**Kick-off: 210 mm FPV racing quadcopter**

Our dealers want a ready-built quadcopter for club pilots who race and fly freestyle through a head-up video link. We plan 300 a year. Factory cost should stay below 260 euros, without battery and propellers.

**Flight**
- Motors 210 mm apart on the diagonal, with 127 mm propellers on 5 mm shafts with M5 thread.
- 900 W at the propellers at 27,000 rpm, from a 14.8 V four-cell pack. Full power comes in bursts of a few seconds.
- Three minutes of racing from a pack of up to 1,800 mAh.
- 310 g of payload on top: the pack and a recording camera.
- At most 400 g without pack, propellers and recording camera.

**Camera and radio**
- A standard 26 x 26 mm flight camera with M2 side screws. Pilots set it anywhere from 30 to 60 degrees up at the field, without changing parts.
- A 5.8 GHz video antenna on an SMA joint.
- The control receiver has two thin wire aerials, which must point at least 50 degrees apart.

**Fits what dealers stock**
- Motors with M3 holes on 16 or 19 mm circles.
- Control boards with M3 holes on a 30.5 mm square.
- An XT60 battery plug.

**Use**
- Dry weather, up to 35 °C. The electronics must not cut the power back in a race.
- Crashes are routine. Pilots repair with hex keys, a screwdriver, small spanners, side cutters and a soldering iron.
- With propellers on and the pack off, it must fit a case bay of 320 x 300 x 90 mm.

Processes and suppliers are open. Please come back with a layout, the loads behind it, and a plain list of what still needs testing.

---

## Loads from the brief

900 W over four rotors is 225 W each. At 27,000 rpm (2,827 rad/s) that takes 0.08 N m. I take 13 N of thrust per propeller, to be measured.

- Acceleration: 52 N / (0.335 + 0.31 kg) = 81 m/s².
- Payload on the deck: 0.31 kg x 81 = 25 N.
- Average current: 1.8 Ah in 3 minutes = 36 A.

## A cage between four discs

The camera is 26 mm wide and needs a frame round it. The diagonal and the propellers are fixed, so only the angle of the diagonals is free.

| Choice | Option | Result |
|---|---|---|
| Motor angle | 45° from the nose | 148.5 - 127 = 21.5 mm between left and right discs: too narrow for the camera |
| | **51°** | 36 mm between left and right, 5.2 mm between front and rear |
| Structure | Bolted arms | One arm can be replaced, but each needs an overlap and its own screws |
| | **One-piece base** | Lighter and simpler; a bent arm costs the whole base |
| Speed controllers | All in the centre stack | About 40 W in sheltered air under the deck |
| | **One on each arm** | 10 W each, in the propeller's wash |
| Base material | 4 mm carbon laminate | Lighter, but at about 1 W/m K it adds some 6.5 K/W under a controller: 65 K at 10 W |
| | **4 mm 7075-T6** | The arm itself is the heat sink |

At blade height the nearest pieces are the nose standoffs. Their 5 mm waists stay 1.5 mm clear of the discs.

## Arms that carry thrust and heat

The arms taper from 20.4 to 17.4 mm, just wide enough for a 17 mm controller. Pockets 3.2 mm deep in the underside leave a 0.8 mm floor and two rails. They remove about 5,500 mm² x 3.2 mm x 2.81 g/cm³ = 50 g. The pieces add up to an estimated 370 g, so a solid base would pass 400 g.

The rails widen toward the root, where the lever is longest. At the pocket's root end, 13 N x 73 mm = 950 N mm, on a section modulus of 35 mm³, gives 27 MPa.

A 1 mm insulating pad lies under each controller: 0.001 / (3 x 0.000612) = 0.5 K/W. The whole path to air is estimated at 5 K/W, so 10 W gives about 85 °C on a 35 °C day.

## Rotor drive

| | Needed | Available |
|---|---|---|
| Torque | 0.08 N m | 0.08 N m rated, 0.15 N m peak |
| Current per motor | 0.08 / 0.0038 = 21 A | Controller 30 A, motor 40 A peak |
| Voltage at 27,000 rpm | 27,000 / 2,500 = 10.8 V, plus resistive drop | 14.8 V, less the pack's sag |

The motors are bought, balanced 2207 outrunners. The propeller sits directly on the bell, so there is no gearing. Four M3 x 8 screws, on 1 mm washers, go 3 mm into the motor's foot and stop 1 mm short of the coils. Radial slots in the base take both hole circles.

## Deck low, cage high

The two boards, their spacers and screws end 16 mm above the base. The deck stands 18 mm above it, which keeps the pack low. The 2 mm between them let a 1.5 mm strap pass under the deck.

This 16 mm hook-and-loop strap goes round payload and deck, because a pack that flies off can hit someone. It lies in the deck's waist, between the ear and the middle screws.

- Length: I take a pack 36 mm high with a camera 40 mm high on top. Round both it needs 2 x (39 + 1.5 + 36 + 40) = 233 mm of its 300 mm, so 67 mm overlap.
- In flight: thrust presses the payload onto the deck. That leaves some 3 N of drag at 40 m/s, and 0.31 x 0.05 x 15² = 3.5 N of throw in a flip at 15 rad/s. Pulled to 30 N, the strap's two sides press with 60 N, which gives 0.3 x 60 = 18 N of friction.
- In a crash: at an estimated 0.07 N/mm² the overlap holds 67 x 16 x 0.07 = 75 N. Two sides hold 150 N, or 150 / 0.31 = 480 m/s², straight off the deck. Along the deck only the 18 N of friction holds, or 18 / 0.31 = 58 m/s².

The camera needs more height. Turning from 25 to 70°, its square body reaches 16.4 mm below its pivot and 12.6 mm above, 29 mm in all. The cage gives 32 mm. Two side plates hold the camera on M2 pivots. A second M2 screw on each side, 8.3 mm from the pivot, runs in an arc slot that clamps the tilt and ends it at 25 and 70°. The roof is forked so that the lens can look up through it.

## Antennas at the tail

From jack to cap the video antenna is 66 mm long. Upright on the deck it would reach 93 mm, past the 90 mm bay. It therefore leaves the tail level, bends upward and tops out at 46 mm. The same tail mount holds two tubes for the receiver's aerials, 57° apart and below the propellers.

## Pieces and processes

| Pieces | Material | Process at 300 a year | Effect on the shape |
|---|---|---|---|
| Base 4 mm, roof 2.5 mm, deck and side plates 1.5 mm | 7075-T6, black anodised | Routed from sheet | Rounded inner corners; cutter reliefs at the tabs |
| Ten standoffs, three lengths | 6061-T6, black anodised | Turned from hexagon bar | Hexagons left at the ends for a spanner |
| Camera back and spacers, antenna mount and saddle | PETG | Filament printed | One flat face to print on |
| Aerial tubes | PA6 | Sawn tube | Straight |
| Speed controllers, power board, flight controller | FR4 | Placed and reflowed | Flat underside on the controllers, for the pad |

An assumed 3,000 euro mould would add 10 euros per craft in the first year for each plastic piece. The cost aim therefore decides for printing.

Motors, camera, video transmitter, receiver, antenna, plug, wire, ties, payload strap and screws are bought.

## Leads

- The battery leads are 14 AWG. They drop through a grommet in an ear on the deck's right edge, and a tie beneath it takes the pull when a pack is thrown off.
- Each arm carries three phase wires, a supply pair and a signal pair, soldered at the boards.
- The camera and receiver plugs are alike, so both have one pin order: 5 V, ground, signal. A swap leaves 5 V and ground on the right pins.
- The 5 V loads are 0.15 + 0.40 + 0.04 = 0.59 A, besides the flight controller, on a 2.5 A converter.

## Assembly and repair

1. Screw standoffs and motors to the base.
2. Fit pads, speed controllers and foam, then the power board and transmitter. Solder the power board's wires before the flight controller covers them. Fit and solder the flight controller, then tape the arms.
3. Slide the tail mount over the rear standoffs.
4. Lower the camera in with its side plates and plug it in.
5. Hold the deck over the leads, plug in the receiver and screw the deck down.
6. Fit and tie the antenna, solder the battery plug, then fit the short standoffs and roof. Thread the payload strap under the deck last.

Once the arm's tape is cut, a motor comes off with four screws and three solder joints. The battery plug won't pass the grommet, so replacing the deck means unsoldering it.

## Check against the brief

| Target | Verdict |
|---|---|
| 210 mm diagonal, 127 mm propellers, 5 mm shaft | Met at rest, with 1.5 mm least clearance at blade height; to be tested at full thrust, when blades and arms flex. The pack also stands at blade height, so its size must be fixed against the 36 mm between the discs |
| 900 W, 27,000 rpm, 14.8 V | To be tested. 900 / 14.8 = 61 A before losses, slightly over the plug's 60 A rating, in bursts. Before release its burst rating must be shown to cover this with losses, or the buyer asked for less power |
| Three minutes of racing | To be tested |
| 310 g payload | To be tested: the deck's stress is at most about 50 MPa at 25 N, and the strap's 18 N of friction exceeds the few newtons of turns and flips. A crash above about 58 m/s² along the deck, or 480 m/s² straight off it, can still throw the pack off, and it can hit someone, so the strap's hold needs testing in turns and crashes. From 40 m/s, 58 m/s² takes 40² / (2 x 58) = 14 m to stop, and most crashes are shorter: the deck needs end stops, which aren't in the model yet |
| 400 g | To be weighed: 335 g in the specification, about 370 g estimated with aluminium plates |
| Camera 26 mm wide, M2 side screws, 30 to 60° | Met: 26 + 2 x 0.8 mm spacers = 27.6 mm between the side plates; 25 to 70° |
| Aerials 50° apart | Met: 57° |
| Motor, board and plug fits | Met: slots for 16 to 19 mm circles, holes on a 30.5 mm square, XT60 |
| SMA joint | To be tested: the mount's wall, washer, nut and cable tie take 2 + 0.5 + 1.6 + 2.7 = 6.8 mm of the jack's thread. The antenna's plug should have 5.6 mm, so the thread is 12.4 mm long; 11.4 mm would leave the plug 1.0 mm short |
| No power cut at 35 °C | To be tested |
| Repair with the listed tools | Met, with new thread lock, ties, tape, thermal pads and heat-shrink sleeves where the repair disturbs them |
| Case bay 320 x 300 x 90 mm | Met: 290 x 264 x 75 mm |
| 260 euros | Not costed; printed plastics, routed sheet and bought motors serve it, but all pieces and labour must be priced before release |

The deck's ear keeps 3.0 mm of metal beside the grommet's hole and stays 7 mm clear of the nearest propeller. I take a hard pull on the battery lead as 100 N, sideways on a strip held at both ends. A strip of 1.0 mm would see 100 x 11 / 8 / 0.25 = 550 MPa, past the alloy's yield, and a torn edge could cut both leads and short the pack. At 3.0 mm it is 100 x 13 / 8 / 2.25 = 72 MPa. That pull needs testing.

Weak spots that stay open:
- An arm is estimated to yield at about 200 N at the motor, so a hard crash bends it and the base must be replaced. The buyer must be asked whether that will do, or the arms be bolted on.
- The lens stands above the roof, by about 7 mm at 70°, and can hit the ground in an inverted landing. It needs a guard.
- The arms' first vibration is estimated at 113 to 120 Hz. The rotors pass it near 7,000 rpm, so gyro noise there needs testing.
- Swapped camera and receiver plugs give no picture and no radio link until they are put right. Both leads need labels.

design.py (build123d, millimetres) builds the pieces and their assembly, and ends with product, the parts list, where each made piece names the folder of its shop programs. Its other words: bodies: what moves as one, the first standing still; joins: how the copies of a body hold; joints: a tree, each at 0 in the pose drawn; holds_by: the pair that keeps a setting, or hand, or load; flexible: thin and springy; stops: copies that meet at the end of a range; cables: drawn only; order: each copy with the way it comes from, and how far; show: about six seconds of the product at work; in_place: wound, tied or threaded where it sits; carries: the load of its use; yearly: how many are made in a year; spec: the ratings, loads, sizes and flows of such a product; drives: what moves each axis; tools: tool points with their payload; balances: it walks, flies, swims or balances; tolerances: datums, sizes and fits that matter, by piece. Part 1 of 2:

FILE: design.py
"""Speed Addict 210-R V2: a 210 mm FPV racing quadcopter, without propellers and battery. x forward, y left, z up."""
import math

from build123d import *


WHEELBASE = 210
DIAGONAL_ANGLE = 51  # from the nose to a motor
ARM_ANGLE = 47  # the arms do not point at the centre
ARM_W, NECK_W, NECK_X, ROOT_X = 20.4, 17.4, -25, -82  # it tapers from the root to the neck before the pad
BASE_Z, BASE_T = 4, 4  # it stands on the heads of the motor screws
DECK_T, ROOF_T, SIDE_T = 1.5, 2.5, 1.5
DECK_CLEAR, CAGE_CLEAR = 18, 32
BASE_TOP = BASE_Z + BASE_T
DECK_Z, ROOF_Z = BASE_TOP + DECK_CLEAR, BASE_TOP + CAGE_CLEAR
DECK_TOP, ROOF_TOP = DECK_Z + DECK_T, ROOF_Z + ROOF_T
MOTOR_X = WHEELBASE / 2 * math.cos(math.radians(DIAGONAL_ANGLE))
MOTOR_Y = WHEELBASE / 2 * math.sin(math.radians(DIAGONAL_ANGLE))
CORNERS = [(1, -1), (1, 1), (-1, 1), (-1, -1)]  # front right, front left, rear left, rear right
SIDES = (-1, 1)
NOSE_POST, CAGE_POST, MID_POST, TAIL_POST = (73, 14.5), (32, 13), (-27, 16), (-69.5, 9.5)
M3_CLEAR, M2_CLEAR, M2_FREE = 3.2, 2.2, 2.4
BODY_HALF, NOSE_X, TAIL_X = 17.3, 76.3, -73.3
ROOT_R, CROTCH_R = 9.5, 6
# Half a motor pad: along the arm from the motor's axis, across it, corner radius
PAD = [(NECK_X, NECK_W / 2, 6), (-7, 15, 5), (0, 14, 15), (6.8, 14.8, 3), (14.3, 9.3, 3)]
PAD_END = (13.4, 0, 30)
MOTOR_PCD, MOTOR_PCD_WIDE, PAD_RELIEF = 16, 19, 7  # M3 motor patterns 16 and 19
STACK_PITCH = 30.5  # M3 flight controller pattern
BASE_WINDOW = [(3, 0, 1.5), (12, -8, 1.5), (12, 8, 1.5)]  # four round the centre
BRACKET_SLOT = (55, 5.5, 9, 2.6)  # x, y, length, width, for a camera's own bracket
POCKET_FLOOR, POCKET_R = 0.8, 2.2
ARM_POCKETS = [[(-75, 4), (-26, 6.8)], [(-24.5, 7), (-11, 11.4)]]  # x from the motor's axis, half width
CROTCH_POCKET = [(15.5, 9.5), (23, 5.5)]
BODY_POCKETS = [[(74.3, 9.5), (66, 12), (48.5, 12)], [(47, 15.3), (38.5, 15.3), (36, 8)], [(34.5, 8.5), (17, 9)],
                [(-17, 9), (-33, 11.5)], [(-34.5, 15), (-44, 15.3), (-50, 13.2)], [(-51.5, 12.6), (-57, 10.7), (-65.5, 10.7)]]
SIDE_Y = 14.55  # middle of a camera side plate
TAB_W, TAB_PLAY, TAB_RELIEF, TAB_LEAD_IN = 8.5, 0.2, 0.8, 0.5
SIDE_NIP = 0.04  # each shoulder of a side plate stands this proud of the standoffs, so that the roof clamps it
SIDE_LOW, SIDE_HIGH = BASE_TOP - SIDE_NIP, ROOF_Z + SIDE_NIP
TAB_SLOT = (TAB_W - 0.6, SIDE_T + TAB_PLAY)  # between its ends' centres, and across
ROOF_TAB_X, BASE_TAB_X = 48, 57.5
# Outlines: x, y, corner radius
DECK_HALF = [(35.7, 8, 3), (35.7, 16.8, 3.7), (22, 17.5, 20), (0, 19, 20), (-21, 18.5, 8), (-28, 20.2, 4), (-35, 15.5, 20),
             (-63, 11.8, 8), (-70, 14, 5), (-90, 5.5, 2)]
DECK_NOTCH = (30, 0, 6)
GROMMET_AT, GROMMET_HOLE = (13.5, -23), 10
DECK_EAR = [(-2, -18.8, 8), (14, -34.8, 8), (29, -17.4, 6)]  # 3 of metal round the grommet's hole
CHEVRON = [(-6.5, 10.7, 1), (2.5, 10.7, 1), (9.5, 1.3, 1), (1.5, 1.3, 1)]
CHEVRON_PITCH = 15.2
VENT_X, VENT_PITCH, VENT_COUNT, VENT_L, VENT_W, VENT_LEAN = -28, 9, 5, 12, 2, 8
TIE_X, TIE_Y = (-76.5, -86.3), 3.3
TIE_W, TIE_T, TIE_HEAD = 2.5, 0.9, (4.5, 4.2, 3.8)
STRAP_X, STRAP_W, STRAP_T, STRAP_ROOM = -13.5, 16, 1.5, (38.8, 37.5)  # its room, across and up, takes the deck and a pack 36 high
ROOF_HALF = [(51, 6.2, 6), (68, 10.5, 10), (76.3, 11, 3), (76.3, 17.9, 3.4), (58, 16.6, 60), (28.5, 16.9, 3.5), (28.5, 10.5, 3), (32.5, 6, 4)]
ROOF_WINDOW = (42, 8.5, 15.5, 1.5)  # x, length, width, corner radius
SIDE_FRONT = [(68, SIDE_LOW, 0.5), (58.5, SIDE_HIGH, 0.5)]
SIDE_REAR = [(41.5, SIDE_HIGH, 0.5), (43.5, 30, 10), (43.8, 22, 5), (48, 16, 6), (48.5, SIDE_LOW, 0.5)]
SIDE_WINDOWS = [[(47.3, 38, 0.8), (54, 37.5, 0.8), (56.3, 32.7, 0.8), (49.3, 32.7, 0.8)],
                [(53, 16.7, 0.8), (61, 16.7, 0.8), (62.5, 14.1, 0.8), (54.5, 14.1, 0.8)]]

# ---- Standoffs: length, across flats, waist, length of each hexagon, thread depth
TALL_STANDOFF = (CAGE_CLEAR, 6, 5, 6, 8)
DECK_STANDOFF = (DECK_CLEAR, 5, 4.5, 4, 7.5)
SHORT_STANDOFF = (ROOF_Z - DECK_TOP, 5, 4.5, 3, 0)  # tapped through
WAIST_RAMP, POST_TURN = 2, 30
M3_CORE = 2.5
STUD_L = 12  # joins the two standoffs through the deck

# ---- Motor: a bought 2207 outrunner, balanced by its maker; heights from the arm's top face
BELL_D, BELL_Z, BELL_TOP, BELL_CHAMFER = 27.3, 4, 16, 0.7
FOOT_D, FOOT_T, LEG_W, FOOT_HUB_D, LEG_R = 23, 3.5, 6, 13, 2.5
STATOR_D, STATOR_H, STATOR_BORE, STATOR_Z, TEETH = 22, 7, 11, 5.5, 12
STATOR_TOP = STATOR_Z + STATOR_H
YOKE_D, TOOTH_W, SHOE_T, SLOT_MOUTH = 13.4, 1.7, 0.8, 1.5
COIL_END, COIL_TURNS = 1.5, [(6.9, 3.3), (8, 3.9), (9.1, 4.5)]  # each layer's inner radius and width
SHOULDER_D = 12.4
BEARING_BORE, BEARING_D, BEARING_W, BEARING_RACE, BEARING_STEP_D = 4, 9, 4, 5.6, 8  # 684ZZ
BEARING_Z = (0.5, 7.6)
SHAFT_END, COLLAR_Z = BEARING_Z[0], BEARING_Z[1] + BEARING_W
FLANGE_D, FLANGE_T = 7.5, 1  # under the cap's hub, against the propeller nut's pull
AIR_GAP, MAGNET_T, MAGNET_H, MAGNET_ARC, POLES = 0.15, 1.6, 7.5, 21, 14
FLUX_BORE = STATOR_D + 2 * (AIR_GAP + MAGNET_T)
COMB_H = 1.5  # the retainer's teeth between the magnets
RETAINER_T, RETAINER_LIP, RETAINER_BORE = 0.8, 0.6, 23.6
FLUX_Z, FLUX_TOP = BELL_Z + RETAINER_T, 14
MAGNET_Z = FLUX_Z + RETAINER_LIP
CAP_Z, CAP_RIM_BORE, HUB_D = MAGNET_Z + MAGNET_H, 23.6, 8
SPOKES, SPOKE_W, SPOKE_Z, SEAT_TOP = 6, 2.3, 14.6, 16.3
WINDOW_OUT, WINDOW_R = 11.7, 2.3
SHAFT_D, SHAFT_TOP, THREAD_Z, RUN_OUT = 5, 30.5, 19.5, 0.3  # M5 x 0.8 propeller shaft
SHAFT_HOLLOW_D, SHAFT_HOLLOW_L, END_SCREW_L = 2.5, 10, 4
NUT_Z, NUT_H, NUT_AF, NUT_FLANGE_D = 26.3, 6, 8, 10.7  # without a propeller the nut is only started, as far as its nylon insert
NYLON_D, NYLON_BORE, NYLON_Z, NYLON_H, NUT_LIP = 6.4, 4.2, 4.3, 1.3, 0.4
MOTOR_SCREW_L, MOTOR_WASHER_T = 8, 1  # the screw goes 3 into the foot and stays 1 under the coils
LEAD_IN, M2_WASHER_T = 0.3, 0.3
PHASE_X, PHASE_PITCH, PHASE_Z = -8.2, 1.9, 2
ROTOR_ANGLES = (0, 25, 30, 20)

# ---- Speed controllers: x along the arm from the motor's axis, y to its left
ESC_X, ESC_L, ESC_W, BOARD_T = -47, 36, 17, 1.6
GAP_PAD = (ESC_L + 1, ESC_W + 0.4, 1)  # insulates the board's whole bare underside and takes its heat to the arm
ESC_Z = BASE_TOP + GAP_PAD[2]
ESC_TOP = ESC_Z + BOARD_T
ESC_PHASE_PADS = [(16.1, y) for y in (-5.4, 0, 5.4)]
ESC_PLUS, ESC_MINUS, ESC_SIGNAL, ESC_GROUND = (-15.2, 5.3), (-15.2, -5.3), (-16.3, 0.9), (-16.3, -0.9)
ESC_FOAM_X, ESC_FOAM = 1, (26, 16, 5)  # cushions the parts, between the wires' pads; the tape presses the board down through it
WRAP_T = 0.25
WRAP_TOP = ESC_TOP + ESC_FOAM[2] + WRAP_T
WRAP = [(-67, 8.6, 15.3), (-64, 9.2, WRAP_TOP), (-30, 9.2, WRAP_TOP), (-26, 7.2, 15.1)]  # x, half width and height of the top
WRAP_LAP = [(x, *WRAP[1][1:]) for x in (-63.5, -46)]  # the last turn lies over the others
WRAP_ROOT_X = -55  # inboard of this the tape lies on the arm's root

# ---- Board stack
STACK_W, STACK_R = 38, 3.5
LOW_SPACER, HIGH_SPACER, SPACER_D = 3, 6, 6
POWER_Z = BASE_TOP + LOW_SPACER
POWER_TOP = POWER_Z + BOARD_T
FLIGHT_Z = POWER_TOP + HIGH_SPACER
FLIGHT_TOP = FLIGHT_Z + BOARD_T
BATTERY_PLUS, BATTERY_MINUS, BATTERY_HOLE = (3, -15.8), (8.8, -15.8), 2.8
SIDE_PAD, END_PAD, MOVED_PAD_X = (8.5, 16), (16, 8.5), -2.6  # one side pad makes way for the battery's
CAPACITOR_D, CAPACITOR_L, CAPACITOR_X, CAPACITOR_PITCH, CAPACITOR_PAD_X = 10, 16, -21.5, 5, -16.5
SIGNAL_EDGE, SIGNAL_AT, GROUND_AT = 17.2, 10.2, 8.4
CAMERA_SOCKET_Y, VIDEO_SOCKET_Y, RADIO_SOCKET_Y, LINK_SOCKET_X, USB_X = 0, 2.5, -5.5, 0, -0.5
SOCKET_Z, SOCKET_IN, SOCKET_PITCH = 1.5, 3.2, 1
TAPE_L, TAPE_W, TAPE_T = 15, 10, 1
TRANSMITTER_X, TRANSMITTER = -50, (20, 20, 4)
RECEIVER_X, RECEIVER = -43, (18, 12, 3)

# ---- Camera: x along the lens from the pivot
PIVOT_X, PIVOT_Z, TILT, TILT_RANGE = 55, 26.5, 50, (25, 70)
LOCK_R, LOCK_ANGLE = 8.3, 145  # from the lens axis
LOCK_X, LOCK_Z = LOCK_R * math.cos(math.radians(LOCK_ANGLE)), LOCK_R * math.sin(math.radians(LOCK_ANGLE))
CAMERA_W, CAMERA_R, CASE_X, BACK_X, BACK_FLOOR = 26, 3, -3.6, -10, 1.6
CAMERA_ROOM, BACK_SCREW, BACK_THREAD = (18, 22), (10.6, 9.8), 6.2
CAMERA_PLUG_Z, CAMERA_PLUG = 7, (8, 4.5)
LENS_D, LENS_X, GLASS_D, LENS_THREAD, LENS_SEAT = 17, 22, 13, 12, 11  # M12 x 0.5 lens
CHEEK_T, CHEEK_D = SIDE_Y - SIDE_T / 2 - CAMERA_W / 2, 7
INSERT_D, INSERT_L = 3, 4

# ---- Antennas
MOUNT_Z, MOUNT_X, MOUNT_BACK = 13.5, -63, -73  # the block between the sleeves
SLEEVE_D, SLEEVE_BORE, PRINT_PLAY = 8.5, 6, 0.2  # round, so that they pass the standoffs' hexagons at any angle
SMA_Z, SMA_D, SMA_HOLE, SMA_AF = 19.5, 6.35, 6.5, 8  # SMA, 1/4-36; its plug lies behind the sleeves, open to a spanner from below
SMA_L, SMA_WALL, SMA_WASHER, SMA_NUT_T = 12.4, 2, (10, 0.5), 1.6
SMA_ENGAGED, SMA_PLUG_L, SMA_TAIL = 5.6, 6.8, 8
SMA_X = MOUNT_BACK + SMA_WALL  # the jack's shoulder
TUBE_Z, TUBE_SPLAY, TUBE_DROOP = 16.5, 28.5, 2.3
TUBE_D, TUBE_WALL, TUBE_START, TUBE_END = 3, 0.6, 8, 63
SOCKET_D, SOCKET_END, SOCKET_TIE, SOCKET_BEAD = 7, 16.5, 10.8, (7.8, 0.8)
SLIT_W, SLIT_START, SOCKET_BORE = 0.8, 6, TUBE_D - 0.08
AERIAL_ENTRY, AERIAL_ANGLE, AERIAL_DIP, AERIAL_HOLE = 7, 50, 35, 2
STEM_D, STEM_BEND_X, STEM_R, STEM_ANGLE, STEM_RUN = 4.2, -92.5, 35, 41, 8.5
CAP_D, CAP_H = 15.5, 11
SADDLE_X, SADDLE_W, SADDLE_DROP = (-84.9, -89), 5.6, 1.4

# ---- Battery lead
PLUG_AT, PLUG_Z, PLUG_TURN, PLUG, PLUG_PITCH = (11, -20.3), 59, 15, (15.6, 8.1, 16), 7.2  # XT60
CUP_D, CUP_L, CUP_BORE, LEAD_D, CORE_D, SHRINK_L = 4.2, 4.5, 2.4, 3.5, 1.6, 11  # 14 AWG
LEAD_PITCH, STRIP_L = 3.56, 1.8  # side by side in the grommet; bared before the board's hole
GROMMET_D, GROMMET_FLANGE, GROMMET_BORE = 13, 2, 7.2

# ---- Wires: 20, 18 and 28 AWG, RG178, micro coaxial
PHASE_D, SUPPLY_D, SIGNAL_D, COAX_D, AERIAL_D = 1.7, 2.3, 0.9, 1.9, 1

UP = (Align.CENTER, Align.CENTER, Align.MIN)
DOWN = (Align.CENTER, Align.CENTER, Align.MAX)


def both_sides(point):
    return [(point[0], side * point[1]) for side in SIDES]


def mirrored(half):
    """The other half of an outline, in running order."""
    return [(x, -y, r) for x, y, r in reversed(half)]


def outline(corners):
    """A face from (x, y, radius) corners."""
    with BuildSketch() as shape:
        Polygon(*[corner[:2] for corner in corners], align=None)
        for x, y, radius in corners:
            if radius:
                fillet(shape.vertices().sort_by_distance((x, y, 0))[0], radius)
    return shape.sketch


def section(points):
    """A half section of (radius, height) points, to revolve about z."""
    with BuildSketch(Plane.XZ) as shape:
        Polygon(*points, align=None)
    return shape.sketch


def arm(sx, sy):
    """On the floor under a motor's axis, x outward along the arm."""
    turn = math.atan2(sy * math.sin(math.radians(ARM_ANGLE)), sx * math.cos(math.radians(ARM_ANGLE)))
    return Pos(sx * MOTOR_X, sy * MOTOR_Y) * Rot(0, 0, math.degrees(turn))


def arm_half(x):
    return (NECK_W + (ARM_W - NECK_W) * (x - NECK_X) / (ROOT_X - NECK_X)) / 2


def placed(location, *point):
    return tuple((location * Pos(*point)).position)


STACK_HOLES = [(sx * STACK_PITCH / 2, sy * STACK_PITCH / 2) for sx, sy in CORNERS]
DECK_POSTS = both_sides(CAGE_POST) + both_sides(MID_POST) + both_sides(TAIL_POST)
LEG_ANGLES = (45, 135, 225, 315)


# ======== Frame

def base_pockets():
    """Each pocket in the base's underside: its place, and its corners about that place's x axis."""
    groups = [(arm(*corner), ARM_POCKETS) for corner in CORNERS] + [(Rot(0, 0, 90 * side), [CROTCH_POCKET]) for side in SIDES] + [(Pos(), BODY_POCKETS)]
    halves = [(place, [(x, y, POCKET_R) for x, y in half]) for place, pockets in groups for half in pockets]
    return [(place, half + mirrored(half)) for place, half in halves]


def make_base_plate():
    fore, aft = ([Vector(placed(arm(1, 1), x, side * arm_half(x))) for x in (ROOT_X, NECK_X)] for side in SIDES)
    root_x = fore[0].X + (fore[1].X - fore[0].X) * (BODY_HALF - fore[0].Y) / (fore[1].Y - fore[0].Y)
    crotch_y = aft[0].Y - (aft[1].Y - aft[0].Y) * aft[0].X / (aft[1].X - aft[0].X)
    pad = [(*placed(arm(1, 1), u, v)[:2], r) for u, v, r in [(u, -v, r) for u, v, r in PAD] + [PAD_END] + PAD[::-1]]
    front_arm = [(root_x, BODY_HALF, ROOT_R)] + pad
    rear_arm = [(-x, y, r) for x, y, r in reversed(front_arm)]
    tail = [(-45, BODY_HALF, 10), (-57, 12.5, 20), (TAIL_X, 13.3, 4)]
    half = [(NOSE_X, BODY_HALF + 0.5, 3.5), (62, BODY_HALF, 60)] + front_arm + [(0, crotch_y, CROTCH_R)] + rear_arm + tail
    with BuildPart() as plate:
        with BuildSketch():
            add(outline(half + mirrored(half)))
            with PolarLocations(0, 4):
                add(outline(BASE_WINDOW), mode=Mode.SUBTRACT)
            with Locations(*[arm(*corner) for corner in CORNERS]):
                Circle(PAD_RELIEF / 2, mode=Mode.SUBTRACT)
                with PolarLocations((MOTOR_PCD + MOTOR_PCD_WIDE) / 4, len(LEG_ANGLES), LEG_ANGLES[0]):
                    SlotCenterToCenter((MOTOR_PCD_WIDE - MOTOR_PCD) / 2, M3_CLEAR, mode=Mode.SUBTRACT)
            with Locations(*both_sides((BASE_TAB_X, SIDE_Y))):
                SlotCenterToCenter(*TAB_SLOT, mode=Mode.SUBTRACT)
            with Locations(*both_sides(BRACKET_SLOT)):
                SlotOverall(*BRACKET_SLOT[2:], mode=Mode.SUBTRACT)
        extrude(amount=BASE_T)
        with BuildSketch():
            for place, corners in base_pockets():
                with Locations(place):
                    add(outline(corners))
        extrude(amount=BASE_T - POCKET_FLOOR, dir=(0, 0, 1), mode=Mode.SUBTRACT)
        with Locations(*both_sides(NOSE_POST), *DECK_POSTS, *STACK_HOLES):
            Hole(M3_CLEAR / 2)
    return plate.part


def make_deck():
    right = [corner for corner in mirrored(DECK_HALF) if not DECK_EAR[0][0] <= corner[0] <= DECK_EAR[-1][0]]
    with BuildPart() as deck:
        with BuildSketch():
            add(outline([DECK_NOTCH] + DECK_HALF + right[:-2] + DECK_EAR + right[-2:]))
            with GridLocations(CHEVRON_PITCH, 0, 3, 1):
                add(outline(CHEVRON), mode=Mode.SUBTRACT)
                add(outline(mirrored(CHEVRON)), mode=Mode.SUBTRACT)
            with Locations(*[(VENT_X - k * VENT_PITCH, 0) for k in range(VENT_COUNT)]):
                SlotOverall(VENT_L, VENT_W, rotation=90 - VENT_LEAN, mode=Mode.SUBTRACT)
            with Locations(*[point for x in TIE_X for point in both_sides((x, TIE_Y))]):
                SlotCenterToCenter(TIE_W, TIE_T + 0.7, mode=Mode.SUBTRACT)
        extrude(amount=DECK_T)
        with Locations(*DECK_POSTS):
            Hole(M3_CLEAR / 2)
        with Locations(GROMMET_AT):
            Hole(GROMMET_HOLE / 2)
    return deck.part


def make_cage_roof():
    with BuildPart() as roof:
        with BuildSketch():
            add(outline(ROOF_HALF + mirrored(ROOF_HALF)))
            with Locations((ROOF_WINDOW[0], 0)):
                RectangleRounded(*ROOF_WINDOW[1:], mode=Mode.SUBTRACT)
            with Locations(*both_sides((ROOF_TAB_X, SIDE_Y))):
                SlotCenterToCenter(*TAB_SLOT, mode=Mode.SUBTRACT)
        extrude(amount=ROOF_T)
        with Locations(*both_sides(NOSE_POST), *both_sides(CAGE_POST)):
            Hole(M3_CLEAR / 2)
    return roof.part


def make_camera_side_plate():
    """Lies flat: its x and y are the craft's x and z."""
    tabs = [(ROOF_TAB_X, SIDE_HIGH, ROOF_T - TAB_PLAY), (BASE_TAB_X, SIDE_LOW, TAB_PLAY - BASE_T)]
    spare = math.degrees((M2_CLEAR - 2) / 2 / LOCK_R)  # the screw meets the slot's end at the end of the range
    with BuildPart() as plate:
        with BuildSketch() as blank:
            add(outline(SIDE_FRONT + SIDE_REAR))
            for x, z, height in tabs:
                with Locations((x, z + height / 2)):
                    Rectangle(TAB_W, abs(height))
                with Locations(*[(x + side * (TAB_W / 2 + TAB_RELIEF), z) for side in SIDES]):
                    Circle(TAB_RELIEF, mode=Mode.SUBTRACT)  # room for the cutter, so that the shoulders seat
            levels = blank.vertices().group_by(Axis.Y)
            chamfer(levels[0] + levels[-1], TAB_LEAD_IN)
            for window in SIDE_WINDOWS:
                add(outline(window), mode=Mode.SUBTRACT)
            with BuildLine(mode=Mode.PRIVATE):
                swing = CenterArc((PIVOT_X, PIVOT_Z), LOCK_R, LOCK_ANGLE + TILT_RANGE[0] + spare, TILT_RANGE[1] - TILT_RANGE[0] - 2 * spare)
            SlotArc(swing, M2_CLEAR, mode=Mode.SUBTRACT)
        extrude(amount=SIDE_T)
        with Locations((PIVOT_X, PIVOT_Z)):
            Hole(M2_CLEAR / 2)
    return plate.part


def standoff_profile(length, flats, waist, end, thread):
    """The turned outline (radius, height) from the foot up; the hexagon lies inside it at both ends."""
    corner = flats / math.sqrt(3) + 0.05
    lower = [(flats / 2 - 0.1, 0), (corner, corner - flats / 2 + 0.1), (corner, end), (waist / 2, end + WAIST_RAMP)]
    return lower + [(r, length - z) for r, z in reversed(lower)]


def standoff(length, flats, waist, end, thread):
    with BuildPart() as post:
        with BuildSketch():
            RegularPolygon(flats / 2, 6, major_radius=False)
        extrude(amount=length)
        revolve(section([(0, 0), *standoff_profile(length, flats, waist, end, thread), (0, length)]), Axis.Z, mode=Mode.INTERSECT)
        Cylinder(M3_CORE / 2, length, align=UP, mode=Mode.SUBTRACT)
        with Locations(Plane.XY, Plane((0, 0, length), z_dir=(0, 0, -1))):
            Cylinder(1.5, thread or length, align=UP, mode=Mode.SUBTRACT)  # M3
    return post.part


def make_tall_standoff():
    return standoff(*TALL_STANDOFF)


def make_deck_standoff():
    return standoff(*DECK_STANDOFF)


def make_short_standoff():
    return standoff(*SHORT_STANDOFF)


# ======== Motor

def make_motor_base():
    tube_r, seat_r = STATOR_BORE / 2, BEARING_D / 2
    low_floor, high_floor = BEARING_Z[0] + BEARING_W, BEARING_Z[1]
    with BuildPart() as base:
        with BuildSketch() as cross:
            Circle(FOOT_HUB_D / 2)
            for angle in LEG_ANGLES[:2]:
                Rectangle(FOOT_D + 2, LEG_W, rotation=angle)
            fillet(cross.vertices().filter_by(lambda v: math.hypot(v.X, v.Y) < FOOT_HUB_D / 2 + 0.1), LEG_R)
            Circle(FOOT_D / 2, mode=Mode.INTERSECT)
        extrude(amount=FOOT_T)
        revolve(section([(0, FOOT_T), (SHOULDER_D / 2, FOOT_T), (SHOULDER_D / 2, STATOR_Z), (tube_r, STATOR_Z),
                         (tube_r, STATOR_TOP - LEAD_IN), (tube_r - LEAD_IN, STATOR_TOP), (0, STATOR_TOP)]), Axis.Z)
        revolve(section([(0, 0), (seat_r + LEAD_IN, 0), (seat_r, LEAD_IN), (seat_r, low_floor), (BEARING_STEP_D / 2, low_floor),
                         (BEARING_STEP_D / 2, high_floor), (seat_r, high_floor), (seat_r, STATOR_TOP - LEAD_IN),
                         (seat_r + LEAD_IN, STATOR_TOP), (0, STATOR_TOP)]), Axis.Z, mode=Mode.SUBTRACT)
        with PolarLocations(MOTOR_PCD / 2, len(LEG_ANGLES), LEG_ANGLES[0]):
            Hole(1.5)  # M3
    return base.part


def make_stator_stack():
    with BuildPart() as stack:
        with BuildSketch():
            Circle(STATOR_D / 2)
            Circle(STATOR_D / 2 - SHOE_T, mode=Mode.SUBTRACT)
            with PolarLocations(STATOR_D / 2, TEETH, 180 / TEETH):
                Rectangle(4 * SHOE_T, SLOT_MOUTH, mode=Mode.SUBTRACT)
            with PolarLocations((YOKE_D + STATOR_D - SHOE_T) / 4 - 0.1, TEETH):
                Rectangle((STATOR_D - SHOE_T - YOKE_D) / 2 + 0.2, TOOTH_W)
            Circle(YOKE_D / 2)
            Circle(STATOR_BORE / 2, mode=Mode.SUBTRACT)
        extrude(amount=STATOR_H)
    return stack.part


def make_winding():
    """Twelve coils, the crossovers under them and three lead ends; z = 0 is the stack's underside."""
    with BuildPart() as coil:
        for k, (radius, width) in enumerate(COIL_TURNS):
            with BuildSketch(Plane.YZ.offset(radius)):
                with Locations((0, STATOR_H / 2)):
                    RectangleRounded(width, STATOR_H + 2 * COIL_END - 0.4 * abs(k - 1), 1.3)
                    Rectangle(TOOTH_W, STATOR_H, mode=Mode.SUBTRACT)
            extrude(amount=(COIL_TURNS[k + 1][0] - radius) if k + 1 < len(COIL_TURNS) else 0.95)
    with BuildPart() as winding:
        with PolarLocations(0, TEETH):
            add(coil.part)
        revolve(section([(7.3, -1.1), (8.8, -1.1), (8.8, -0.3), (7.3, -0.3)]), Axis.Z)
        with Locations(*[(PHASE_X + 0.2 * abs(k), k * PHASE_PITCH, -0.7) for k in (-1, 0, 1)]):
            Cylinder(0.6, STATOR_Z - PHASE_Z, align=DOWN)
    return winding.part


def ring(bore, outside, height):
    with BuildPart() as part:
        Cylinder(outside / 2, height, align=UP)
        Hole(bore / 2)
    return part.part


def make_bearing_inner_ring():
    return ring(BEARING_BORE, BEARING_RACE, BEARING_W)


def make_bearing_outer_ring():
    with BuildPart() as outer:
        Cylinder(BEARING_D / 2, BEARING_W, align=UP)
        Hole(BEARING_RACE / 2 + 0.1)
        with Locations(Plane.XY, Plane((0, 0, BEARING_W), z_dir=(0, 0, -1))):
            Cylinder(BEARING_D / 2 - 0.7, 0.3, align=UP, mode=Mode.SUBTRACT)  # the shields lie back
    return outer.part


def bell_window():
    with BuildSketch() as window:
        Circle(WINDOW_OUT)
        Polygon((0, 0), (2 * WINDOW_OUT, 0), tuple(Vector(2 * WINDOW_OUT, 0).rotate(Axis.Z, 360 / SPOKES))[:2], align=None, mode=Mode.INTERSECT)
        for angle in (0, 360 / SPOKES):
            Rectangle(BELL_D, SPOKE_W, rotation=angle, mode=Mode.SUBTRACT)
        fillet(window.vertices(), WINDOW_R)
    return window.sketch


def make_bell_cap():
    rim, spigot = BELL_D / 2, FLUX_BORE / 2
    with BuildPart() as cap:
        revolve(section([(SHAFT_D / 2 + LEAD_IN, CAP_Z), (HUB_D / 2, CAP_Z), (HUB_D / 2, SPOKE_Z), (CAP_RIM_BORE / 2, SPOKE_Z),
                         (CAP_RIM_BORE / 2, CAP_Z), (spigot - LEAD_IN, CAP_Z), (spigot, CAP_Z + LEAD_IN), (spigot, FLUX_TOP), (rim, FLUX_TOP),
                         (rim, BELL_TOP - BELL_CHAMFER), (rim - BELL_CHAMFER, BELL_TOP), (HUB_D / 2 + SEAT_TOP - BELL_TOP, BELL_TOP),
                         (HUB_D / 2, SEAT_TOP), (SHAFT_D / 2, SEAT_TOP), (SHAFT_D / 2, CAP_Z + LEAD_IN)]), Axis.Z)
        with BuildSketch(Plane.XY.offset(CAP_Z)):
            with PolarLocations(0, SPOKES):
                add(bell_window())
        extrude(amount=BELL_TOP - CAP_Z, mode=Mode.SUBTRACT)
    return cap.part


def make_flux_ring():
    return ring(FLUX_BORE, BELL_D, FLUX_TOP - FLUX_Z)


def make_magnet_retainer():
    """The bright ring at the bell's lower edge; its lip keeps the magnets up, and its teeth space them."""
    bore, lip, top = RETAINER_BORE / 2, FLUX_BORE / 2, RETAINER_T + RETAINER_LIP
    with BuildPart() as tooth:
        revolve(section([(bore, top), (lip, top), (lip, top + COMB_H), (bore, top + COMB_H)]), Axis.Z, 360 / POLES - MAGNET_ARC)
    with BuildPart() as retainer:
        revolve(section([(bore, 0), (BELL_D / 2, 0), (BELL_D / 2, RETAINER_T), (lip, RETAINER_T), (lip, top), (bore, top)]), Axis.Z)
        with PolarLocations(0, POLES, MAGNET_ARC):
            add(tooth.part)
    return retainer.part


def make_magnet():
    inner, outer = STATOR_D / 2 + AIR_GAP, FLUX_BORE / 2
    with BuildPart() as magnet:
        revolve(section([(inner, 0), (outer, 0), (outer, MAGNET_H), (inner, MAGNET_H)]), Axis.Z, MAGNET_ARC)
    return magnet.part


def make_motor_shaft():
    """From the lower end: journal, collar, flange, the seat of cap and propeller, run-out and thread."""
    journal, collar, flange, seat = BEARING_BORE / 2, BEARING_RACE / 2, FLANGE_D / 2, SHAFT_D / 2
    with BuildPart() as shaft:
        revolve(section([(0, SHAFT_END), (journal, SHAFT_END), (journal, COLLAR_Z), (collar, COLLAR_Z), (collar, CAP_Z - FLANGE_T),
                         (flange, CAP_Z - FLANGE_T), (flange, CAP_Z), (seat, CAP_Z), (seat, THREAD_Z - 2 * RUN_OUT), (seat - RUN_OUT, THREAD_Z - RUN_OUT),
                         (seat, THREAD_Z), (seat, SHAFT_TOP - 0.5), (seat - 0.5, SHAFT_TOP), (0, SHAFT_TOP)]), Axis.Z)
        with Locations((0, 0, SHAFT_TOP)):
            Cylinder(SHAFT_HOLLOW_D / 2, SHAFT_HOLLOW_L, align=DOWN, mode=Mode.SUBTRACT)
        with Locations((0, 0, SHAFT_END)):
            Cylinder(1, END_SCREW_L + 1, align=UP, mode=Mode.SUBTRACT)  # M2
    return shaft.part


def make_propeller_nut():
    flange, collar = NUT_FLANGE_D / 2, NUT_AF / 2 - 0.15
    with BuildPart() as nut:
        with BuildSketch():
            RegularPolygon(NUT_AF / 2, 6, major_radius=False)
        extrude(amount=NUT_H - 1.4)
        revolve(section([(0, 0), (flange, 0), (flange, NUT_H - 2.4), (collar, NUT_H - 1.4), (0, NUT_H - 1.4)]), Axis.Z, mode=Mode.INTERSECT)
        revolve(section([(0, 0), (flange, 0), (flange, 0.8), (collar, 1.8), (collar, NUT_H - 0.5), (collar - 0.5, NUT_H),
                         (0, NUT_H)]), Axis.Z)
        with Locations((0, 0, NUT_H)):
            CounterBoreHole(SHAFT_D / 2, NYLON_D / 2 - NUT_LIP, NUT_H - NYLON_Z)
        with Locations((0, 0, NYLON_Z)):
            Cylinder(NYLON_D / 2, NYLON_H, align=UP, mode=Mode.SUBTRACT)  # the insert's seat, under the rolled lip
    return nut.part


def make_nut_insert():
    return ring(NYLON_BORE, NYLON_D, NYLON_H)


# ======== Boards and what holds them

def make_speed_controller():
    with BuildPart() as board:
        with BuildSketch():
            RectangleRounded(ESC_L, ESC_W, 1)
        extrude(amount=BOARD_T)
    return board.part


def stack_board(wire_holes=()):
    with BuildPart() as board:
        with BuildSketch():
            RectangleRounded(STACK_W, STACK_W, STACK_R)
        extrude(amount=BOARD_T)
        with Locations(*STACK_HOLES):
            Hole(M3_CLEAR / 2)
        for point in wire_holes:
            with Locations(point):
                Hole(BATTERY_HOLE / 2)
    return board.part


def make_power_board():
    return stack_board([BATTERY_PLUS, BATTERY_MINUS])


def supply_pads(sx, sy):
    """Where one arm's plus and minus wires end on the power board."""
    end = (sx * END_PAD[0], sy * END_PAD[1])
    side = (MOVED_PAD_X if (sx, sy) == CORNERS[0] else sx * SIDE_PAD[0], sy * SIDE_PAD[1])
    return (end, side) if sx * sy < 0 else (side, end)


def signal_pads(sx, sy):
    """Where one arm's signal and ground wires end on the flight controller."""
    return [(sx * SIGNAL_EDGE, sy * along) if sx * sy < 0 else (sx * along, sy * SIGNAL_EDGE) for along in (SIGNAL_AT, GROUND_AT)]


def make_flight_controller():
    return stack_board()


def rounded_pad(length, width, thickness):
    with BuildPart() as pad:
        with BuildSketch():
            RectangleRounded(length, width, 1)
        extrude(amount=thickness)
    return pad.part


def make_controller_foam():
    return rounded_pad(*ESC_FOAM)


def make_module_tape():
    return rounded_pad(TAPE_L, TAPE_W, TAPE_T)


def make_gap_pad():
    return rounded_pad(*GAP_PAD)


def arm_wrap(hand):
    """Tape wound round arm and speed controller; on the side of the arm's root it ends on the plate."""
    with BuildPart() as wrap:
        for rows, inset, mode in ((WRAP, 0, Mode.ADD), (WRAP_LAP, -WRAP_T, Mode.ADD), (WRAP, WRAP_T, Mode.SUBTRACT)):
            sections = []
            for x, top_half, top in rows:
                side = arm_half(x) + WRAP_T - inset
                half = [(side, BASE_Z - WRAP_T + inset, 0), (side, BASE_TOP, 0), (top_half - inset, top - inset, 1.2 - inset)]
                sections.append(Plane.YZ.offset(x) * outline(half + [(-y, z, r) for y, z, r in reversed(half)]))
            loft(sections, ruled=True, mode=mode)
        with Locations((WRAP_ROOT_X, hand * arm_half(WRAP_ROOT_X), BASE_TOP)):
            Box(ARM_W, 8 * WRAP_T, BASE_TOP, align=(Align.MAX, Align.CENTER, Align.MAX), mode=Mode.SUBTRACT)
    return wrap.part


def make_left_hand_wrap():
    return arm_wrap(1)


def make_right_hand_wrap():
    return arm_wrap(-1)


def make_capacitor():
    """Lies along -x from its bung, with its legs on the power board's pads."""
    leg_z = POWER_TOP + 0.3 - (BASE_TOP + TAPE_T + CAPACITOR_D / 2)
    with BuildPart() as capacitor:
        with Locations(Plane.YZ):
            Cylinder(CAPACITOR_D / 2, CAPACITOR_L, align=DOWN)
        fillet(capacitor.edges().filter_by(GeomType.CIRCLE), 0.6)
        with BuildSketch(Plane.YZ):
            with Locations(*[(side * CAPACITOR_PITCH / 2, leg_z) for side in SIDES]):
                Circle(0.3)
        extrude(amount=CAPACITOR_PAD_X + 1.5 - CAPACITOR_X)
    return capacitor.part


def radio_module(length, width, height):
    """A small board with its shield can."""
    with BuildPart() as module:
        with BuildSketch():
            RectangleRounded(length, width, 1)
        extrude(amount=1)
        Box(length - 6, width - 2, height, align=UP)
    return module.part


def make_video_transmitter():
    return radio_module(*TRANSMITTER)


def make_receiver():
    return radio_module(*RECEIVER)


# ======== Camera

def make_camera_case():
    with BuildPart() as case:
        with BuildSketch(Plane.YZ.offset(CASE_X)):
            RectangleRounded(CAMERA_W, CAMERA_W, CAMERA_R)
        extrude(amount=2 - CASE_X)
        with BuildSketch(Plane.YZ.offset(2)):
            RectangleRounded(CAMERA_W, CAMERA_W, CAMERA_R)
        with BuildSketch(Plane.YZ.offset(8.5)):
            RectangleRounded(18, 17, 8)
        loft()
        with Locations(Plane.YZ):
            Cylinder(7.6, LENS_SEAT, align=UP)
            Hole(LENS_THREAD / 2)
        with BuildSketch(Plane.YZ.offset(CASE_X)):
            Rectangle(*CAMERA_ROOM)
        extrude(amount=1.2, mode=Mode.SUBTRACT)  # the board's seat
        with BuildSketch(Plane.YZ.offset(CASE_X)):
            Rectangle(CAMERA_ROOM[0], CAMERA_ROOM[1] - 3)
        extrude(amount=5, mode=Mode.SUBTRACT)
        with Locations(Plane.XZ):
            Hole(1)
        with BuildSketch(Plane.YZ.offset(CASE_X)):
            with GridLocations(2 * BACK_SCREW[0], 2 * BACK_SCREW[1], 2, 2):
                Circle(1)  # M2
        extrude(amount=BACK_THREAD, mode=Mode.SUBTRACT)
    return case.part


def make_camera_board():
    with BuildPart() as board:
        with Locations(Plane.YZ.offset(CASE_X)):
            Box(*CAMERA_ROOM, 1.2, align=UP)
            Box(8, 7, 2.4, align=UP)  # image sensor
            with Locations((0, CAMERA_PLUG_Z)):
                Box(CAMERA_PLUG[0] - 1, CAMERA_PLUG[1] - 1, 4, align=DOWN)  # socket
    return board.part


def make_camera_lens():
    """Its axis is z, measured from the pivot."""
    head = LENS_D / 2
    with BuildPart() as lens:
        revolve(section([(0, 3), (LENS_THREAD / 2, 3), (LENS_THREAD / 2, LENS_SEAT), (7.3, LENS_SEAT), (7.3, 13), (7, 13), (7, LENS_X - 3.6),
                         (head, LENS_X - 2.6), (head, LENS_X - 0.8), (head - 0.5, LENS_X - 0.3), (GLASS_D / 2 + 0.3, LENS_X), (GLASS_D / 2, LENS_X),
                         (GLASS_D / 2, LENS_X - 1.2), (2.6, LENS_X - 1.2), (1.3, LENS_X - 2.6), (0, LENS_X - 2.6)]), Axis.Z)
    return lens.part


def make_lens_glass():
    with BuildPart() as glass:
        with BuildSketch(Plane.XZ):
            with BuildLine():
                Polyline((0, 2), (0, 0), (GLASS_D / 2, 0), (GLASS_D / 2, 0.8))
                TangentArc((0, 2), (GLASS_D / 2, 0.8), tangent=(1, 0))
            make_face()
        revolve(axis=Axis.Z)
    return glass.part


def make_camera_back():
    with BuildPart() as back:
        with BuildSketch(Plane.YZ.offset(BACK_X)):
            RectangleRounded(CAMERA_W, CAMERA_W, CAMERA_R)
            with GridLocations(2 * BACK_SCREW[0], 2 * BACK_SCREW[1], 2, 2):
                Circle(M2_FREE / 2, mode=Mode.SUBTRACT)
            with Locations((0, CAMERA_PLUG_Z)):
                RectangleRounded(*CAMERA_PLUG, 1, mode=Mode.SUBTRACT)
        extrude(amount=CASE_X - BACK_X)
        with BuildSketch(Plane.YZ.offset(BACK_X + BACK_FLOOR)):
            RectangleRounded(CAMERA_ROOM[0] - 2, CAMERA_ROOM[1] - 1, 1.5)  # its rim keeps the board in
        extrude(amount=CASE_X - BACK_X, mode=Mode.SUBTRACT)
        with Locations(*[Plane((LOCK_X, side * CAMERA_W / 2, LOCK_Z), z_dir=(0, side, 0)) for side in SIDES]):
            Cylinder(INSERT_D / 2, INSERT_L + 1, align=DOWN, mode=Mode.SUBTRACT)
    return back.part


def make_camera_spacer():
    """Lies flat, with the pivot at the origin and the lock screw on +x."""
    with BuildPart() as spacer:
        with BuildSketch():
            with Locations((LOCK_R / 2, 0)):
                SlotCenterToCenter(LOCK_R, CHEEK_D)
        extrude(amount=CHEEK_T)
        with Locations((0, 0), (LOCK_R, 0)):
            Hole(M2_FREE / 2)
    return spacer.part


# ======== Antennas

def tube_plane(side):
    """On a tail standoff's axis, z along the antenna tube and x level."""
    splay, droop = math.radians(TUBE_SPLAY), math.radians(TUBE_DROOP)
    along = Vector(-math.cos(splay) * math.cos(droop), side * math.sin(splay) * math.cos(droop), -math.sin(droop))
    return Plane((TAIL_POST[0], side * TAIL_POST[1], TUBE_Z), x_dir=(-side * math.sin(splay), -math.cos(splay), 0), z_dir=along)


def aerial_entry(side):
    """Where an aerial comes into its socket, from inboard and below; z points out of the hole."""
    tube, angle, dip = tube_plane(side), math.radians(AERIAL_ANGLE), math.radians(AERIAL_DIP)
    across = tube.x_dir * side * math.cos(dip) - Vector(0, 0, math.sin(dip))
    return Plane(tube.from_local_coords((0, 0, AERIAL_ENTRY)), z_dir=across * math.sin(angle) - tube.z_dir * math.cos(angle))


def make_antenna_mount():
    post_x, post_y = TAIL_POST
    feet = [(*at, BASE_TOP + PRINT_PLAY) for at in both_sides(TAIL_POST)]
    with BuildPart() as mount:
        with BuildSketch(Plane.XY.offset(MOUNT_Z)):
            with Locations((MOUNT_X, 0)):
                Rectangle(MOUNT_X - post_x, 2 * post_y + SLEEVE_D, align=(Align.MAX, Align.CENTER))
                Rectangle(MOUNT_X - MOUNT_BACK, 2 * post_y, align=(Align.MAX, Align.CENTER))
        extrude(amount=DECK_Z - MOUNT_Z)
        chamfer(mount.edges().filter_by(Axis.Z).group_by(Axis.X)[-1], 1.2)
        with Locations(*feet):
            Cylinder(SLEEVE_D / 2, DECK_CLEAR - PRINT_PLAY, align=UP)
        for side in SIDES:
            tube = tube_plane(side)
            with Locations(tube):
                Cylinder(SOCKET_D / 2, SOCKET_END, align=UP)
            with Locations(tube.offset(SOCKET_TIE + TIE_HEAD[0] / 2)):
                Cylinder(SOCKET_BEAD[0] / 2, SOCKET_BEAD[1], align=UP)  # keeps the tie on
            with Locations(tube.offset(TUBE_START)):
                Cylinder(SOCKET_BORE / 2, SOCKET_END, align=UP, mode=Mode.SUBTRACT)
                Cylinder(AERIAL_HOLE / 2 + 0.1, TUBE_START - SLIT_START, align=DOWN, mode=Mode.SUBTRACT)
            with Locations(tube.offset(SOCKET_END)):
                Cone(SOCKET_BORE / 2, SOCKET_BORE / 2 + LEAD_IN, LEAD_IN, align=DOWN, mode=Mode.SUBTRACT)
            with Locations(tube.offset(SLIT_START)):
                Box(SLIT_W, 2 * SOCKET_D, SOCKET_END, align=UP, mode=Mode.SUBTRACT)
            with Locations(aerial_entry(side)):
                Cylinder(AERIAL_HOLE / 2, SLEEVE_D, align=UP, mode=Mode.SUBTRACT)
        with Locations(*feet):
            Cylinder(SLEEVE_BORE / 2, DECK_CLEAR, align=UP, mode=Mode.SUBTRACT)
            Cone(SLEEVE_BORE / 2 + LEAD_IN, SLEEVE_BORE / 2, LEAD_IN, align=UP, mode=Mode.SUBTRACT)
        with BuildSketch(Plane.YZ.offset(SMA_X)):
            with Locations((0, SMA_Z)):
                RegularPolygon((SMA_AF + PRINT_PLAY) / 2, 6, major_radius=False)  # keeps the jack from turning
        extrude(amount=MOUNT_X - SMA_X, mode=Mode.SUBTRACT)
        with Locations(Plane((SMA_X, 0, SMA_Z), z_dir=(1, 0, 0))):
            Hole(SMA_HOLE / 2)
    return mount.part


def make_antenna_saddle():
    with BuildPart() as saddle:
        with BuildSketch(Plane.YZ.offset(SADDLE_X[1])):
            with Locations((0, DECK_Z)):
                Rectangle(SADDLE_W, DECK_Z - SMA_Z - SADDLE_DROP, align=(Align.CENTER, Align.MAX))
            with Locations((0, SMA_Z)):
                Circle(STEM_D / 2, mode=Mode.SUBTRACT)
        extrude(amount=SADDLE_X[0] - SADDLE_X[1])
    return saddle.part


def make_antenna_tube():
    return ring(TUBE_D - 2 * TUBE_WALL, TUBE_D, TUBE_END - TUBE_START)


def make_sma_jack():
    """Bulkhead jack: its shoulder on z = 0, its thread along +z."""
    with BuildPart() as jack:
        with BuildSketch():
            RegularPolygon(SMA_AF / 2, 6, major_radius=False)
        extrude(amount=-1.5)
        Cylinder(2.6, 4, align=DOWN)
        Cylinder(1.6, SMA_TAIL, align=DOWN)  # crimp ferrule
        Cylinder(SMA_D / 2, SMA_L, align=UP)
    return jack.part


def make_sma_nut():
    with BuildPart() as nut:
        with BuildSketch():
            RegularPolygon(SMA_AF / 2, 6, major_radius=False)
        extrude(amount=SMA_NUT_T)
        Hole(SMA_D / 2)
    return nut.part


def make_video_antenna():
    """SMA plug, stem and cap; the origin lies on the plug's axis at the jack's shoulder."""
    mouth = SMA_L - SMA_ENGAGED
    with BuildPart() as antenna:
        with BuildLine(Plane.XZ) as stem:
            run = Line((-mouth - SMA_PLUG_L, 0), (STEM_BEND_X - SMA_X, 0))
            bend = CenterArc((STEM_BEND_X - SMA_X, STEM_R), STEM_R, -90, -STEM_ANGLE)
            PolarLine(bend @ 1, STEM_RUN, 180 - STEM_ANGLE)
        with BuildSketch(Plane.YZ.offset(-mouth - SMA_PLUG_L)):
            Circle(STEM_D / 2)
        sweep()
        lean = Vector(-math.cos(math.radians(STEM_ANGLE)), 0, math.sin(math.radians(STEM_ANGLE)))
        with Locations(Plane(stem.vertices().sort_by(Axis.Z)[-1].center(), z_dir=lean)):
            Cylinder(CAP_D / 2, CAP_H, align=UP)
            Cone(STEM_D / 2 + 0.2, STEM_D / 2 + 0.8, 2, align=DOWN)
        fillet(antenna.edges().filter_by(GeomType.CIRCLE).filter_by(lambda e: abs(e.radius - CAP_D / 2) < 0.01), 1.4)
        with BuildSketch(Plane.YZ.offset(-mouth)):
            RegularPolygon(SMA_AF / 2, 6, major_radius=False)
        extrude(amount=-SMA_PLUG_L)
        with Locations(Plane.YZ):
            Cylinder(SMA_D / 2, SMA_L, align=DOWN, mode=Mode.SUBTRACT)
    return antenna.part


def deck_tie(held_d):
    """Through the deck and round what lies under it; the origin lies on the antenna's axis."""
    top, half = DECK_TOP - SMA_Z, TIE_Y - TIE_T / 2
    with BuildPart() as tie:
        with BuildSketch(Plane.YZ):
            for grow, mode in ((TIE_T, Mode.ADD), (0, Mode.SUBTRACT)):
                Circle(held_d / 2 + grow, mode=mode)
                side = [(held_d / 2 + grow, 0, 0), (half + grow, SADDLE_DROP, 0), (half + grow, top + grow, 0.2 + grow)]
                add(outline(side + [(-y, z, r) for y, z, r in reversed(side)]), mode=mode)
        extrude(amount=TIE_W / 2, both=True)
        with Locations((0, TIE_Y - 0.8, top)):
            Box(*TIE_HEAD, align=UP)
            Box(TIE_W, TIE_T, TIE_HEAD[2] + 1, align=UP)  # the cut tail
    return tie.part


def make_jack_tie():
    """Draws the jack, and the mount with it, up against the deck."""
    return deck_tie(SMA_D)


def make_antenna_tie():
    return deck_tie(STEM_D)


def make_tube_tie():
    with BuildPart() as tie:
        Cylinder(SOCKET_D / 2 + TIE_T, TIE_W)
        with Locations((SOCKET_D / 2, 0)):
            Box(TIE_HEAD[2], TIE_HEAD[1], TIE_HEAD[0], align=(Align.MIN, Align.CENTER, Align.CENTER))
        Hole(SOCKET_D / 2)
    return tie.part


# ======== Battery lead

PLUG_PLACE = Pos(*PLUG_AT, PLUG_Z) * Rot(0, 0, PLUG_TURN)
RELIEF_PLACE = Pos(*GROMMET_AT, DECK_Z - GROMMET_FLANGE - TIE_W) * Rot(0, 0, PLUG_TURN)


def make_plug_housing():
    length, width, height = PLUG
    with BuildPart() as housing:
        with BuildSketch() as shell:
            Rectangle(length, width)
            chamfer(shell.vertices().group_by(Axis.X)[-1], 2.7)  # keyed at the minus pole
        extrude(amount=height)
        with BuildSketch(Plane.XY.offset(height)):
            offset(shell.sketch, -0.7, kind=Kind.INTERSECTION)
        extrude(amount=-height / 2, mode=Mode.SUBTRACT)
        with Locations(*[(-1.6, side * width / 2, 3.7) for side in SIDES]):
            Box(9.5, 0.8, 5.5, mode=Mode.SUBTRACT)  # grips
        with GridLocations(PLUG_PITCH, 0, 2, 1):
            Cylinder(CUP_D / 2, height / 2, align=UP, mode=Mode.SUBTRACT)
    return housing.part


def make_plug_contact():
    with BuildPart() as contact:
        revolve(section([(0, -1), (CUP_BORE / 2, -1), (CUP_BORE / 2, -CUP_L), (CUP_D / 2, -CUP_L), (CUP_D / 2, PLUG[2] / 2), (1.75, PLUG[2] / 2),
                         (1.75, PLUG[2] - 1.5), (1.2, PLUG[2] - 1), (0, PLUG[2] - 1)]), Axis.Z)
    return contact.part

def battery_lead(side, hole, core):
    """From the plug's cup down through grommet and tie, then inward to the power board: its copper core."""
    top = placed(PLUG_PLACE, side * PLUG_PITCH / 2, 0)[:2]
    through = placed(RELIEF_PLACE, side * LEAD_PITCH / 2, 0)
    over_hole = Vector(*hole, POWER_TOP + LEAD_D / 2 + 0.1)
    inward = (Vector(hole) - Vector(through[:2])).normalized()
    down = (0, 0, -1)
    with BuildPart() as lead:
        with BuildLine():
            Line((*top, PLUG_Z - CUP_L), (*top, PLUG_Z - SHRINK_L))
            Spline((*top, PLUG_Z - SHRINK_L), (*through[:2], DECK_TOP + 4), tangents=[down, down])
            Line((*through[:2], DECK_TOP + 4), through)
            Spline(through, over_hole - inward * STRIP_L, tangents=[down, inward], tangent_scalars=[1.15, 1.15])
        with BuildSketch(Plane((*top, PLUG_Z - CUP_L))):
            if not core:
                Circle(LEAD_D / 2)
            Circle(CORE_D / 2, mode=Mode.ADD if core else Mode.SUBTRACT)
        sweep()
        if core:  # the tinned ends
            with Locations((*top, PLUG_Z - CUP_L)):
                Cylinder(CUP_BORE / 2 - 0.05, CUP_L - 1, align=UP)
            with Locations(Plane(over_hole, z_dir=inward)):
                Cylinder(CUP_BORE / 2, STRIP_L, align=DOWN)
            with Locations((*hole, POWER_Z - 0.5)):
                Cylinder(BATTERY_HOLE / 2 - 0.05, BOARD_T + LEAD_D + 0.3, align=UP)
    return lead.part


def make_plus_lead():
    return battery_lead(-1, BATTERY_PLUS, core=False)


def make_minus_lead():
    return battery_lead(1, BATTERY_MINUS, core=False)


def make_plus_core():
    return battery_lead(-1, BATTERY_PLUS, core=True)


def make_minus_core():
    return battery_lead(1, BATTERY_MINUS, core=True)


def make_joint_sleeve():
    cup, lead = CUP_D / 2, LEAD_D / 2
    with BuildPart() as sleeve:
        revolve(section([(cup, 0), (cup + 0.3, 0), (cup + 0.3, -CUP_L - 1), (cup + 0.55, -CUP_L - 2), (cup + 0.45, -SHRINK_L + 2.5), (lead + 0.3, -SHRINK_L),
                         (lead, -SHRINK_L), (lead, -CUP_L), (cup, -CUP_L)]), Axis.Z)
    return sleeve.part


def make_relief_tie():
    """Round both leads; it meets the grommet when the plug is pulled."""
    with BuildPart() as tie:
        with BuildSketch():
            SlotCenterToCenter(LEAD_PITCH, LEAD_D + 2 * TIE_T)
            SlotCenterToCenter(LEAD_PITCH, LEAD_D, mode=Mode.SUBTRACT)
        extrude(amount=TIE_W)
        with Locations(((LEAD_PITCH + LEAD_D) / 2 + 0.1, 0, TIE_W)):
            Box(*TIE_HEAD[::-1], align=(Align.MIN, Align.CENTER, Align.MAX))
    return tie.part


def make_grommet():
    with BuildPart() as grommet:
        with Locations((0, 0, -GROMMET_FLANGE), (0, 0, DECK_T)):
            Cylinder(GROMMET_D / 2, GROMMET_FLANGE, align=UP)
        fillet(grommet.edges().filter_by(GeomType.CIRCLE), 0.8)
        Cylinder(GROMMET_HOLE / 2, DECK_T, align=UP)
        Hole(GROMMET_BORE / 2)
    return grommet.part


def make_payload_strap():
    """Closed as round a pack; the origin lies on the deck's underside."""
    across, up = STRAP_ROOM
    with BuildPart() as strap:
        with BuildSketch(Plane.YZ):
            with Locations((0, up / 2)):
                for grow, mode in ((STRAP_T, Mode.ADD), (0, Mode.SUBTRACT)):
                    RectangleRounded(across + 2 * grow, up + 2 * grow, 0.5 + grow, mode=mode)
        extrude(amount=STRAP_W / 2, both=True)
    return strap.part


# ======== Standard parts

def screw(d, length, head_d, head_h, kind):
    """A "cap", "button" or "pan" head on z = 0, the shank along -z."""
    with BuildPart() as part:
        Cylinder(head_d / 2, head_h, align=UP)
        fillet(part.edges().group_by(Axis.Z)[-1], {"cap": 0.1, "button": 0.84, "pan": 0.55}[kind] * head_h)
        Cylinder(d / 2, length, align=DOWN)
        chamfer(part.edges().group_by(Axis.Z)[0], 0.12 * d)
        with BuildSketch(Plane.XY.offset(head_h)):
            if kind == "pan":
                Rectangle(d, d / 4)
                Rectangle(d / 4, d)
            else:
                RegularPolygon(d / 3 if kind == "button" else 0.4 * d, 6, major_radius=False)
        extrude(amount=-0.55 * head_h, mode=Mode.SUBTRACT)
    return part.part


def make_stud():
    with BuildPart() as stud:
        Cylinder(1.5, STUD_L, align=DOWN)
        with BuildSketch():
            RegularPolygon(0.75, 6, major_radius=False)
        extrude(amount=-2, mode=Mode.SUBTRACT)
    return stud.part


def make_stack_nut():
    with BuildPart() as nut:
        with BuildSketch():
            RegularPolygon(2.75, 6, major_radius=False)
        extrude(amount=2.4)
        Hole(1.5)
    return nut.part


def make_insert():
    with BuildPart() as insert:
        Cylinder(INSERT_D / 2, INSERT_L, align=DOWN)
        Hole(1)
    return insert.part


# ======== Places

FLIP = Rot(180, 0, 0)
ARMS = [arm(*corner) for corner in CORNERS]
MOTORS = [place * Pos(0, 0, BASE_TOP) for place in ARMS]
ROTORS = [place * Rot(0, 0, angle) for place, angle in zip(MOTORS, ROTOR_ANGLES)]
CAMERA = Pos(PIVOT_X, 0, PIVOT_Z) * Rot(0, -TILT, 0)
SMA_PLACE = Pos(SMA_X, 0, SMA_Z) * Rot(0, -90, 0) * Rot(0, 0, 30)


def sideways(x, z, out, side):
    """On the camera, at the distance out from its middle, z pointing outward."""
    return CAMERA * Pos(x, side * out, z) * Rot(-90 * side, 0, 0)


if __name__ == "__main__":
    side_plate, spacer, tube = make_camera_side_plate(), make_camera_spacer(), make_antenna_tube()
    tall, deck_post, short = make_tall_standoff(), make_deck_standoff(), make_short_standoff()
    motor_base, stack, winding = make_motor_base(), make_stator_stack(), make_winding()
    cap, flux_ring, retainer, magnet, shaft = make_bell_cap(), make_flux_ring(), make_magnet_retainer(), make_magnet(), make_motor_shaft()
    inner_ring, outer_ring, propeller_nut = make_bearing_inner_ring(), make_bearing_outer_ring(), make_propeller_nut()
    controller, foam, tape = make_speed_controller(), make_controller_foam(), make_module_tape()
    gap_pad, left_wrap, right_wrap = make_gap_pad(), make_left_hand_wrap(), make_right_hand_wrap()
    nut_insert, tube_tie, contact, sleeve = make_nut_insert(), make_tube_tie(), make_plug_contact(), make_joint_sleeve()
    base_screw, top_screw, motor_screw = (screw(3, length, 5.5, 3, "cap") for length in (10, 8, MOTOR_SCREW_L))
    motor_washer = ring(M3_CLEAR, 7, MOTOR_WASHER_T)
    motor_holes = [place * Rot(0, 0, angle) * Pos(MOTOR_PCD / 2, 0, -BASE_T - MOTOR_WASHER_T) for place in MOTORS for angle in LEG_ANGLES]
    button_screw, stack_screw = screw(3, 8, 5.7, 1.65, "button"), screw(3, 20, 5.6, 2.4, "pan")
    shaft_screw, camera_screw, back_screw = screw(2, END_SCREW_L, 3.8, 2, "cap"), screw(2, 6, 4, 1.6, "pan"), screw(2, 12, 4, 1.6, "pan")
    stud, stack_nut, insert, washer = make_stud(), make_stack_nut(), make_insert(), ring(M2_CLEAR, 5, M2_WASHER_T)
    low_spacer, high_spacer = ring(M3_CLEAR, SPACER_D, LOW_SPACER), ring(M3_CLEAR, SPACER_D, HIGH_SPACER)
    camera_points = [(x, z, side) for x, z in ((0, 0), (LOCK_X, LOCK_Z)) for side in SIDES]
    assembly = Compound(children=[
        Pos(0, 0, BASE_Z) * make_base_plate(),  # Base plate-1
        Pos(0, 0, DECK_Z) * make_deck(),  # Deck-1
        Pos(0, 0, ROOF_Z) * make_cage_roof(),  # Cage roof-1
        *[Pos(0, side * SIDE_Y + SIDE_T / 2, 0) * Rot(90, 0, 0) * side_plate for side in SIDES],  # Camera side plate
        *[Pos(*at, BASE_TOP) * tall for at in both_sides(NOSE_POST)],  # Tall standoff
        *[Pos(*at, BASE_TOP) * Rot(0, 0, POST_TURN) * deck_post for at in DECK_POSTS],  # Deck standoff
        *[Pos(*at, DECK_TOP) * short for at in both_sides(CAGE_POST)],  # Short standoff
        *[Pos(*at, BASE_Z) * FLIP * base_screw for at in both_sides(NOSE_POST) + DECK_POSTS],  # Base screw, thread lock
        *[Pos(*at, ROOF_TOP) * top_screw for at in both_sides(NOSE_POST) + both_sides(CAGE_POST)],  # Top screw, thread lock
